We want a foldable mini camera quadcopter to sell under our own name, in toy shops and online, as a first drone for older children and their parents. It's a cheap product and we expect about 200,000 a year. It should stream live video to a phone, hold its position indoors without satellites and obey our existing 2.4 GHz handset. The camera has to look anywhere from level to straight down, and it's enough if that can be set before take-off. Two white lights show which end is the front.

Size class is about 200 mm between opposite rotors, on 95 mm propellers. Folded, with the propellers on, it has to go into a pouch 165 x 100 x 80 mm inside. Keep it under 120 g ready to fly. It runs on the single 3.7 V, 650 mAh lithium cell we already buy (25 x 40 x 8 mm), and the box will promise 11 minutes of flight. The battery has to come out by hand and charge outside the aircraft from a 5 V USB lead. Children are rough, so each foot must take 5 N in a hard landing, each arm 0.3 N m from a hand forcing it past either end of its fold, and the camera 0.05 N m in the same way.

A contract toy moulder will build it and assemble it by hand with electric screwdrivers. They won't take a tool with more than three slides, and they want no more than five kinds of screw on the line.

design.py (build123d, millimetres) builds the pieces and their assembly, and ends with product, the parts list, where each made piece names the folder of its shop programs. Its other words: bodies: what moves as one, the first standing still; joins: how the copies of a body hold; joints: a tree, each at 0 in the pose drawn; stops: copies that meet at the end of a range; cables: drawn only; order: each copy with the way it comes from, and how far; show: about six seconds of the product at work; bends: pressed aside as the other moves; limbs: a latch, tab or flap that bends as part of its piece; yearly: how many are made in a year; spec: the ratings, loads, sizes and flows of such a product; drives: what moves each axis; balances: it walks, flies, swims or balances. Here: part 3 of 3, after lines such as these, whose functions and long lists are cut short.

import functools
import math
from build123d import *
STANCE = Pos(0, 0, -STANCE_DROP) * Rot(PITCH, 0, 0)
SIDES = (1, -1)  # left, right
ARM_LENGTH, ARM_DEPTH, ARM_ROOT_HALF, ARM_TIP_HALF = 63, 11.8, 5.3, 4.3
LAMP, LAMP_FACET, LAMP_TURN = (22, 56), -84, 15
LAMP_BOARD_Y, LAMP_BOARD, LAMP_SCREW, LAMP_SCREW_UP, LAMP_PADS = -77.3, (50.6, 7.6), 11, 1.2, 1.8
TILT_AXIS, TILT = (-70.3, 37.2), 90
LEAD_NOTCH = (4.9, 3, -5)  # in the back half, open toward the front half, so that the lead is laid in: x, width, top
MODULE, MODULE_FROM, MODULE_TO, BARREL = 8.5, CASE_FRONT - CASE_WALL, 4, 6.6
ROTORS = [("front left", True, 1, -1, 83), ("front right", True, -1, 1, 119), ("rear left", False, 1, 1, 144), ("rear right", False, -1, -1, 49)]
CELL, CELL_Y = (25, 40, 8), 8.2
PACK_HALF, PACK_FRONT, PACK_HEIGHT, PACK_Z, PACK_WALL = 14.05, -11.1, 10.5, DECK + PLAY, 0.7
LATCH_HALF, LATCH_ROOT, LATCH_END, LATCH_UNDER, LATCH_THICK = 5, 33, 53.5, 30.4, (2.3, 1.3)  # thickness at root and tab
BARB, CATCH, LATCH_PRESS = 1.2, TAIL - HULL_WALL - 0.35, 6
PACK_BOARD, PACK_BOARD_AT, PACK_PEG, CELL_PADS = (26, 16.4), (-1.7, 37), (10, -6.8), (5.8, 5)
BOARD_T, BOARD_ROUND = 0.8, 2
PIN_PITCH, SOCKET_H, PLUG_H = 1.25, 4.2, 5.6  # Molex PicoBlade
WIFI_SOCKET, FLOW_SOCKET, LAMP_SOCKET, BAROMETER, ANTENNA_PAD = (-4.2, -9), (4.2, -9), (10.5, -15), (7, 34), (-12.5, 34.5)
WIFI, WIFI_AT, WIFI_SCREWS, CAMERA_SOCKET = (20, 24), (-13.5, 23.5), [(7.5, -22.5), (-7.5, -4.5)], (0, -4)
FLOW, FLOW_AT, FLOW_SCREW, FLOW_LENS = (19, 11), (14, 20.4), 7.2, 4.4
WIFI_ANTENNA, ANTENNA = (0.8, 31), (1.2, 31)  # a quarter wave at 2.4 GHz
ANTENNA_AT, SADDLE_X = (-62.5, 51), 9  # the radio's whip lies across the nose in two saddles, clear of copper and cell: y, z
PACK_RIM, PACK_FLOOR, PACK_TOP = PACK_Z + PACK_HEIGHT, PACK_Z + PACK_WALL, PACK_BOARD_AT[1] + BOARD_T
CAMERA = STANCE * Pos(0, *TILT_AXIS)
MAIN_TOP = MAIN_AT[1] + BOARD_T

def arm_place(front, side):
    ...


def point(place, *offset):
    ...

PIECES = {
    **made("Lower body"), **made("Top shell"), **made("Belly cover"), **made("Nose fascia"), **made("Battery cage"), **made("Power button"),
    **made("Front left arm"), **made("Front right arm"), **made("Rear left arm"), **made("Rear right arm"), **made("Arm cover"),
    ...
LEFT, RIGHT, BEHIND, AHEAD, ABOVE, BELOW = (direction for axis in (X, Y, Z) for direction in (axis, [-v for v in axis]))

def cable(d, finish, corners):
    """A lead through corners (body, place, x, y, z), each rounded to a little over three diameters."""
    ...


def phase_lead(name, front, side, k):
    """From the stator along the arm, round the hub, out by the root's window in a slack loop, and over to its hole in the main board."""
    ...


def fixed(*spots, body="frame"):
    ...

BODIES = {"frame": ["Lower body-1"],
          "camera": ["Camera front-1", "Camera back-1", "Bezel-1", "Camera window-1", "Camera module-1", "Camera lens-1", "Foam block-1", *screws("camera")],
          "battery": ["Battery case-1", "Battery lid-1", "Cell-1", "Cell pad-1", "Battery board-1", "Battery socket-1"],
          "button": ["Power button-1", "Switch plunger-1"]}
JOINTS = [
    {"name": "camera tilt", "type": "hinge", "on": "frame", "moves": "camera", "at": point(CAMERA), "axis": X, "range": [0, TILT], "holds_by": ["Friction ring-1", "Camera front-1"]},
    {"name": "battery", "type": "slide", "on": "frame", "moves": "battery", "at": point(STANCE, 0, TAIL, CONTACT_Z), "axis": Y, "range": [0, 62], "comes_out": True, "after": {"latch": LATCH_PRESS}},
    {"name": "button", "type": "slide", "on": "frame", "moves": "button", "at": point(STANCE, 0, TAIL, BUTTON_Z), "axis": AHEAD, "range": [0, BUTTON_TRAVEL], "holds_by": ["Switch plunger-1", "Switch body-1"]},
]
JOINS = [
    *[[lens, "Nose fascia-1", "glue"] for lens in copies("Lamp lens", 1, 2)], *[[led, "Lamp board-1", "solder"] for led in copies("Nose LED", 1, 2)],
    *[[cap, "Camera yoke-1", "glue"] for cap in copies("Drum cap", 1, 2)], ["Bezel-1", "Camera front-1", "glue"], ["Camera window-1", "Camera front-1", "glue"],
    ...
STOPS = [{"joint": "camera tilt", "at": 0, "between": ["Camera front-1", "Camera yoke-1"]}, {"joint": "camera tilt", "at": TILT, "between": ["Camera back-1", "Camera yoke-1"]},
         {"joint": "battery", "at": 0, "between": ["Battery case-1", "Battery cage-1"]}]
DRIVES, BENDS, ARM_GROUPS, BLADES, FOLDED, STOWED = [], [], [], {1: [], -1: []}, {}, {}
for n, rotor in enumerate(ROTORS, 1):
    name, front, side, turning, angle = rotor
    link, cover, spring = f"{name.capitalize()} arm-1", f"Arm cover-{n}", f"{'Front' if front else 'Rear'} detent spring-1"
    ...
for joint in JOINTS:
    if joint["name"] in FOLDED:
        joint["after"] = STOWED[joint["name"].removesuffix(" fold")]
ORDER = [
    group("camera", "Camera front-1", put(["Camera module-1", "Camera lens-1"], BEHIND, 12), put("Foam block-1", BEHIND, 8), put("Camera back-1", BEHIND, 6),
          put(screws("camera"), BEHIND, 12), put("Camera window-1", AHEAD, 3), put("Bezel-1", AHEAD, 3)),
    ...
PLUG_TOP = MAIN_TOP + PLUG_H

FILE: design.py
CABLES = [
    *[phase_lead(name, front, side, k) for name, front, side, _, _ in ROTORS for k in (-1, 0, 1)],
    *[cable(0.6, finish, fixed((pad, LAMP_BOARD_Y + BOARD_T, LAMP[1]), (pad, -68, LAMP[1]), (pad + 1, -40, 62.5), (pole, LAMP_SOCKET[1] - 5, 59.4), (pole, LAMP_SOCKET[1], 59.4), (pole, LAMP_SOCKET[1], PLUG_TOP)))
      for side, finish in zip(SIDES, ("black plastic", "red plastic")) for pad, pole in [(side * LAMP_PADS, LAMP_SOCKET[0] + side * PIN_PITCH / 2)]],
    cable(0.6, "black plastic", [*[("camera", CAMERA, *spot) for spot in ((4, -MODULE_TO, -2), (LEAD_NOTCH[0], 0, -2), (LEAD_NOTCH[0], 6.6, -8))],
                                 *fixed((LEAD_NOTCH[0], -55, 31), (0, -52, 40), (0, -42, 40), (0, -38, 31.5), (0, -9, 31.5), (*CAMERA_SOCKET, 32.4), (*CAMERA_SOCKET, WIFI_AT[1] + BOARD_T + PLUG_H))]),
    cable(0.8, "grey plastic", fixed((*ANTENNA_PAD, MAIN_TOP), (*ANTENNA_PAD, 54), (-14.6, 20, 54), (-14.6, -20, 54), (-14.6, -30, 57), (-14.6, -48, 57),
                                     (-18.6, -55, 54), (-18.6, *ANTENNA_AT), (-ANTENNA[1] / 2, *ANTENNA_AT))),
    cable(1, "grey plastic", fixed((-6, -21, WIFI_AT[1] + BOARD_T), (-6, -21, 40), (WIFI_SOCKET[0], -21, 60.2), (*WIFI_SOCKET, 60.2), (*WIFI_SOCKET, PLUG_TOP))),
    cable(1, "grey plastic", fixed((4.4, FLOW_AT[0] - 3, FLOW_AT[1] + BOARD_T), (4.4, FLOW_AT[0] - 3, 29), (4.6, -21, 29), (FLOW_SOCKET[0], -21, 60.2), (*FLOW_SOCKET, 60.2), (*FLOW_SOCKET, PLUG_TOP))),
    *[cable(0.5, finish, fixed((x, CELL_Y, 40.5), (x, CELL_PADS[1], 40.5), (x, CELL_PADS[1], PACK_TOP), body="battery"))  # the cell's flat tabs, in their sleeves
      for x, finish in zip((CELL_PADS[0], -CELL_PADS[0]), ("red plastic", "black plastic"))],
]

FULL_THRUST, PLUG_PUSH, LANDING = 0.6, 10, 5  # N at a rotor, at a plug, and at each foot when it is set down hard
FOLD_TORQUE, TILT_TORQUE = 0.3, 0.05  # N m that a hand puts on the stops of an arm and of the camera
ALL_STOWED = {joint: value for values in STOWED.values() for joint, value in values.items()}
REAR_FOLDED = {joint: value for joint, value in FOLDED.items() if joint.startswith("rear")}
product = {
    "name": "Folding mini camera quadcopter",
    "yearly": 200000,
    "pieces": PIECES,
    "bodies": BODIES,
    "joins": JOINS,
    "joints": JOINTS,
    "stops": STOPS,
    "bends": BENDS,
    "limbs": [{"name": "latch", "of": "Battery case-1", "box": [[-LATCH_HALF - 0.2, LATCH_ROOT + 1, LATCH_UNDER - 2], [LATCH_HALF + 0.2, LATCH_END + 1, PACK_Z - 0.5]],
               "at": point(STANCE, 0, LATCH_ROOT + 1, LATCH_UNDER + LATCH_THICK[0] / 2), "axis": LEFT, "range": [0, LATCH_PRESS]}],
    "drives": DRIVES,
    "balances": True,
    "cables": CABLES,
    "order": ORDER,
    "show": [
        {"move": {"camera tilt": TILT}, "seconds": 0.7},
        {"move": {"camera tilt": TILT / 6}, "seconds": 0.6},
        {"move": {f"{name} rotor": 1080 * turning for name, _, _, turning, _ in ROTORS}, "seconds": 1.3, "steady": True},
        {"move": {f"{name} rotor": 1800 * turning + STOWED[name][f"{name} rotor"] for name, _, _, turning, _ in ROTORS}, "seconds": 1.1},
        {"move": {joint: value for joint, value in ALL_STOWED.items() if "blade" in joint}, "seconds": 0.6},
        {"move": REAR_FOLDED, "seconds": 0.9},
        {"move": FOLDED, "seconds": 0.9},
    ],
    "spec": {"grams": 95,
             "volts": 3.7, "watts": 15.3, "run_hours": 0.18,
             "loads": [*[{"on": f"Motor stator-{n}", "newtons": FULL_THRUST, "way": ABOVE} for n in range(1, 5)],
                       *[{"on": f"{name.capitalize()} arm-1", "newtons": LANDING, "way": ABOVE, "at": [*point(arm_place(front, side), ARM_LENGTH + 5, 0, -ARM_DEPTH)[:2], 0]}
                         for name, front, side, _, _ in ROTORS],
                       {"on": "Lamp socket-1", "newtons": PLUG_PUSH, "way": BELOW},
                       *[{"joint": joint, "newton_metres": FOLD_TORQUE} for joint in FOLDED], {"joint": "camera tilt", "newton_metres": TILT_TORQUE}]},
}
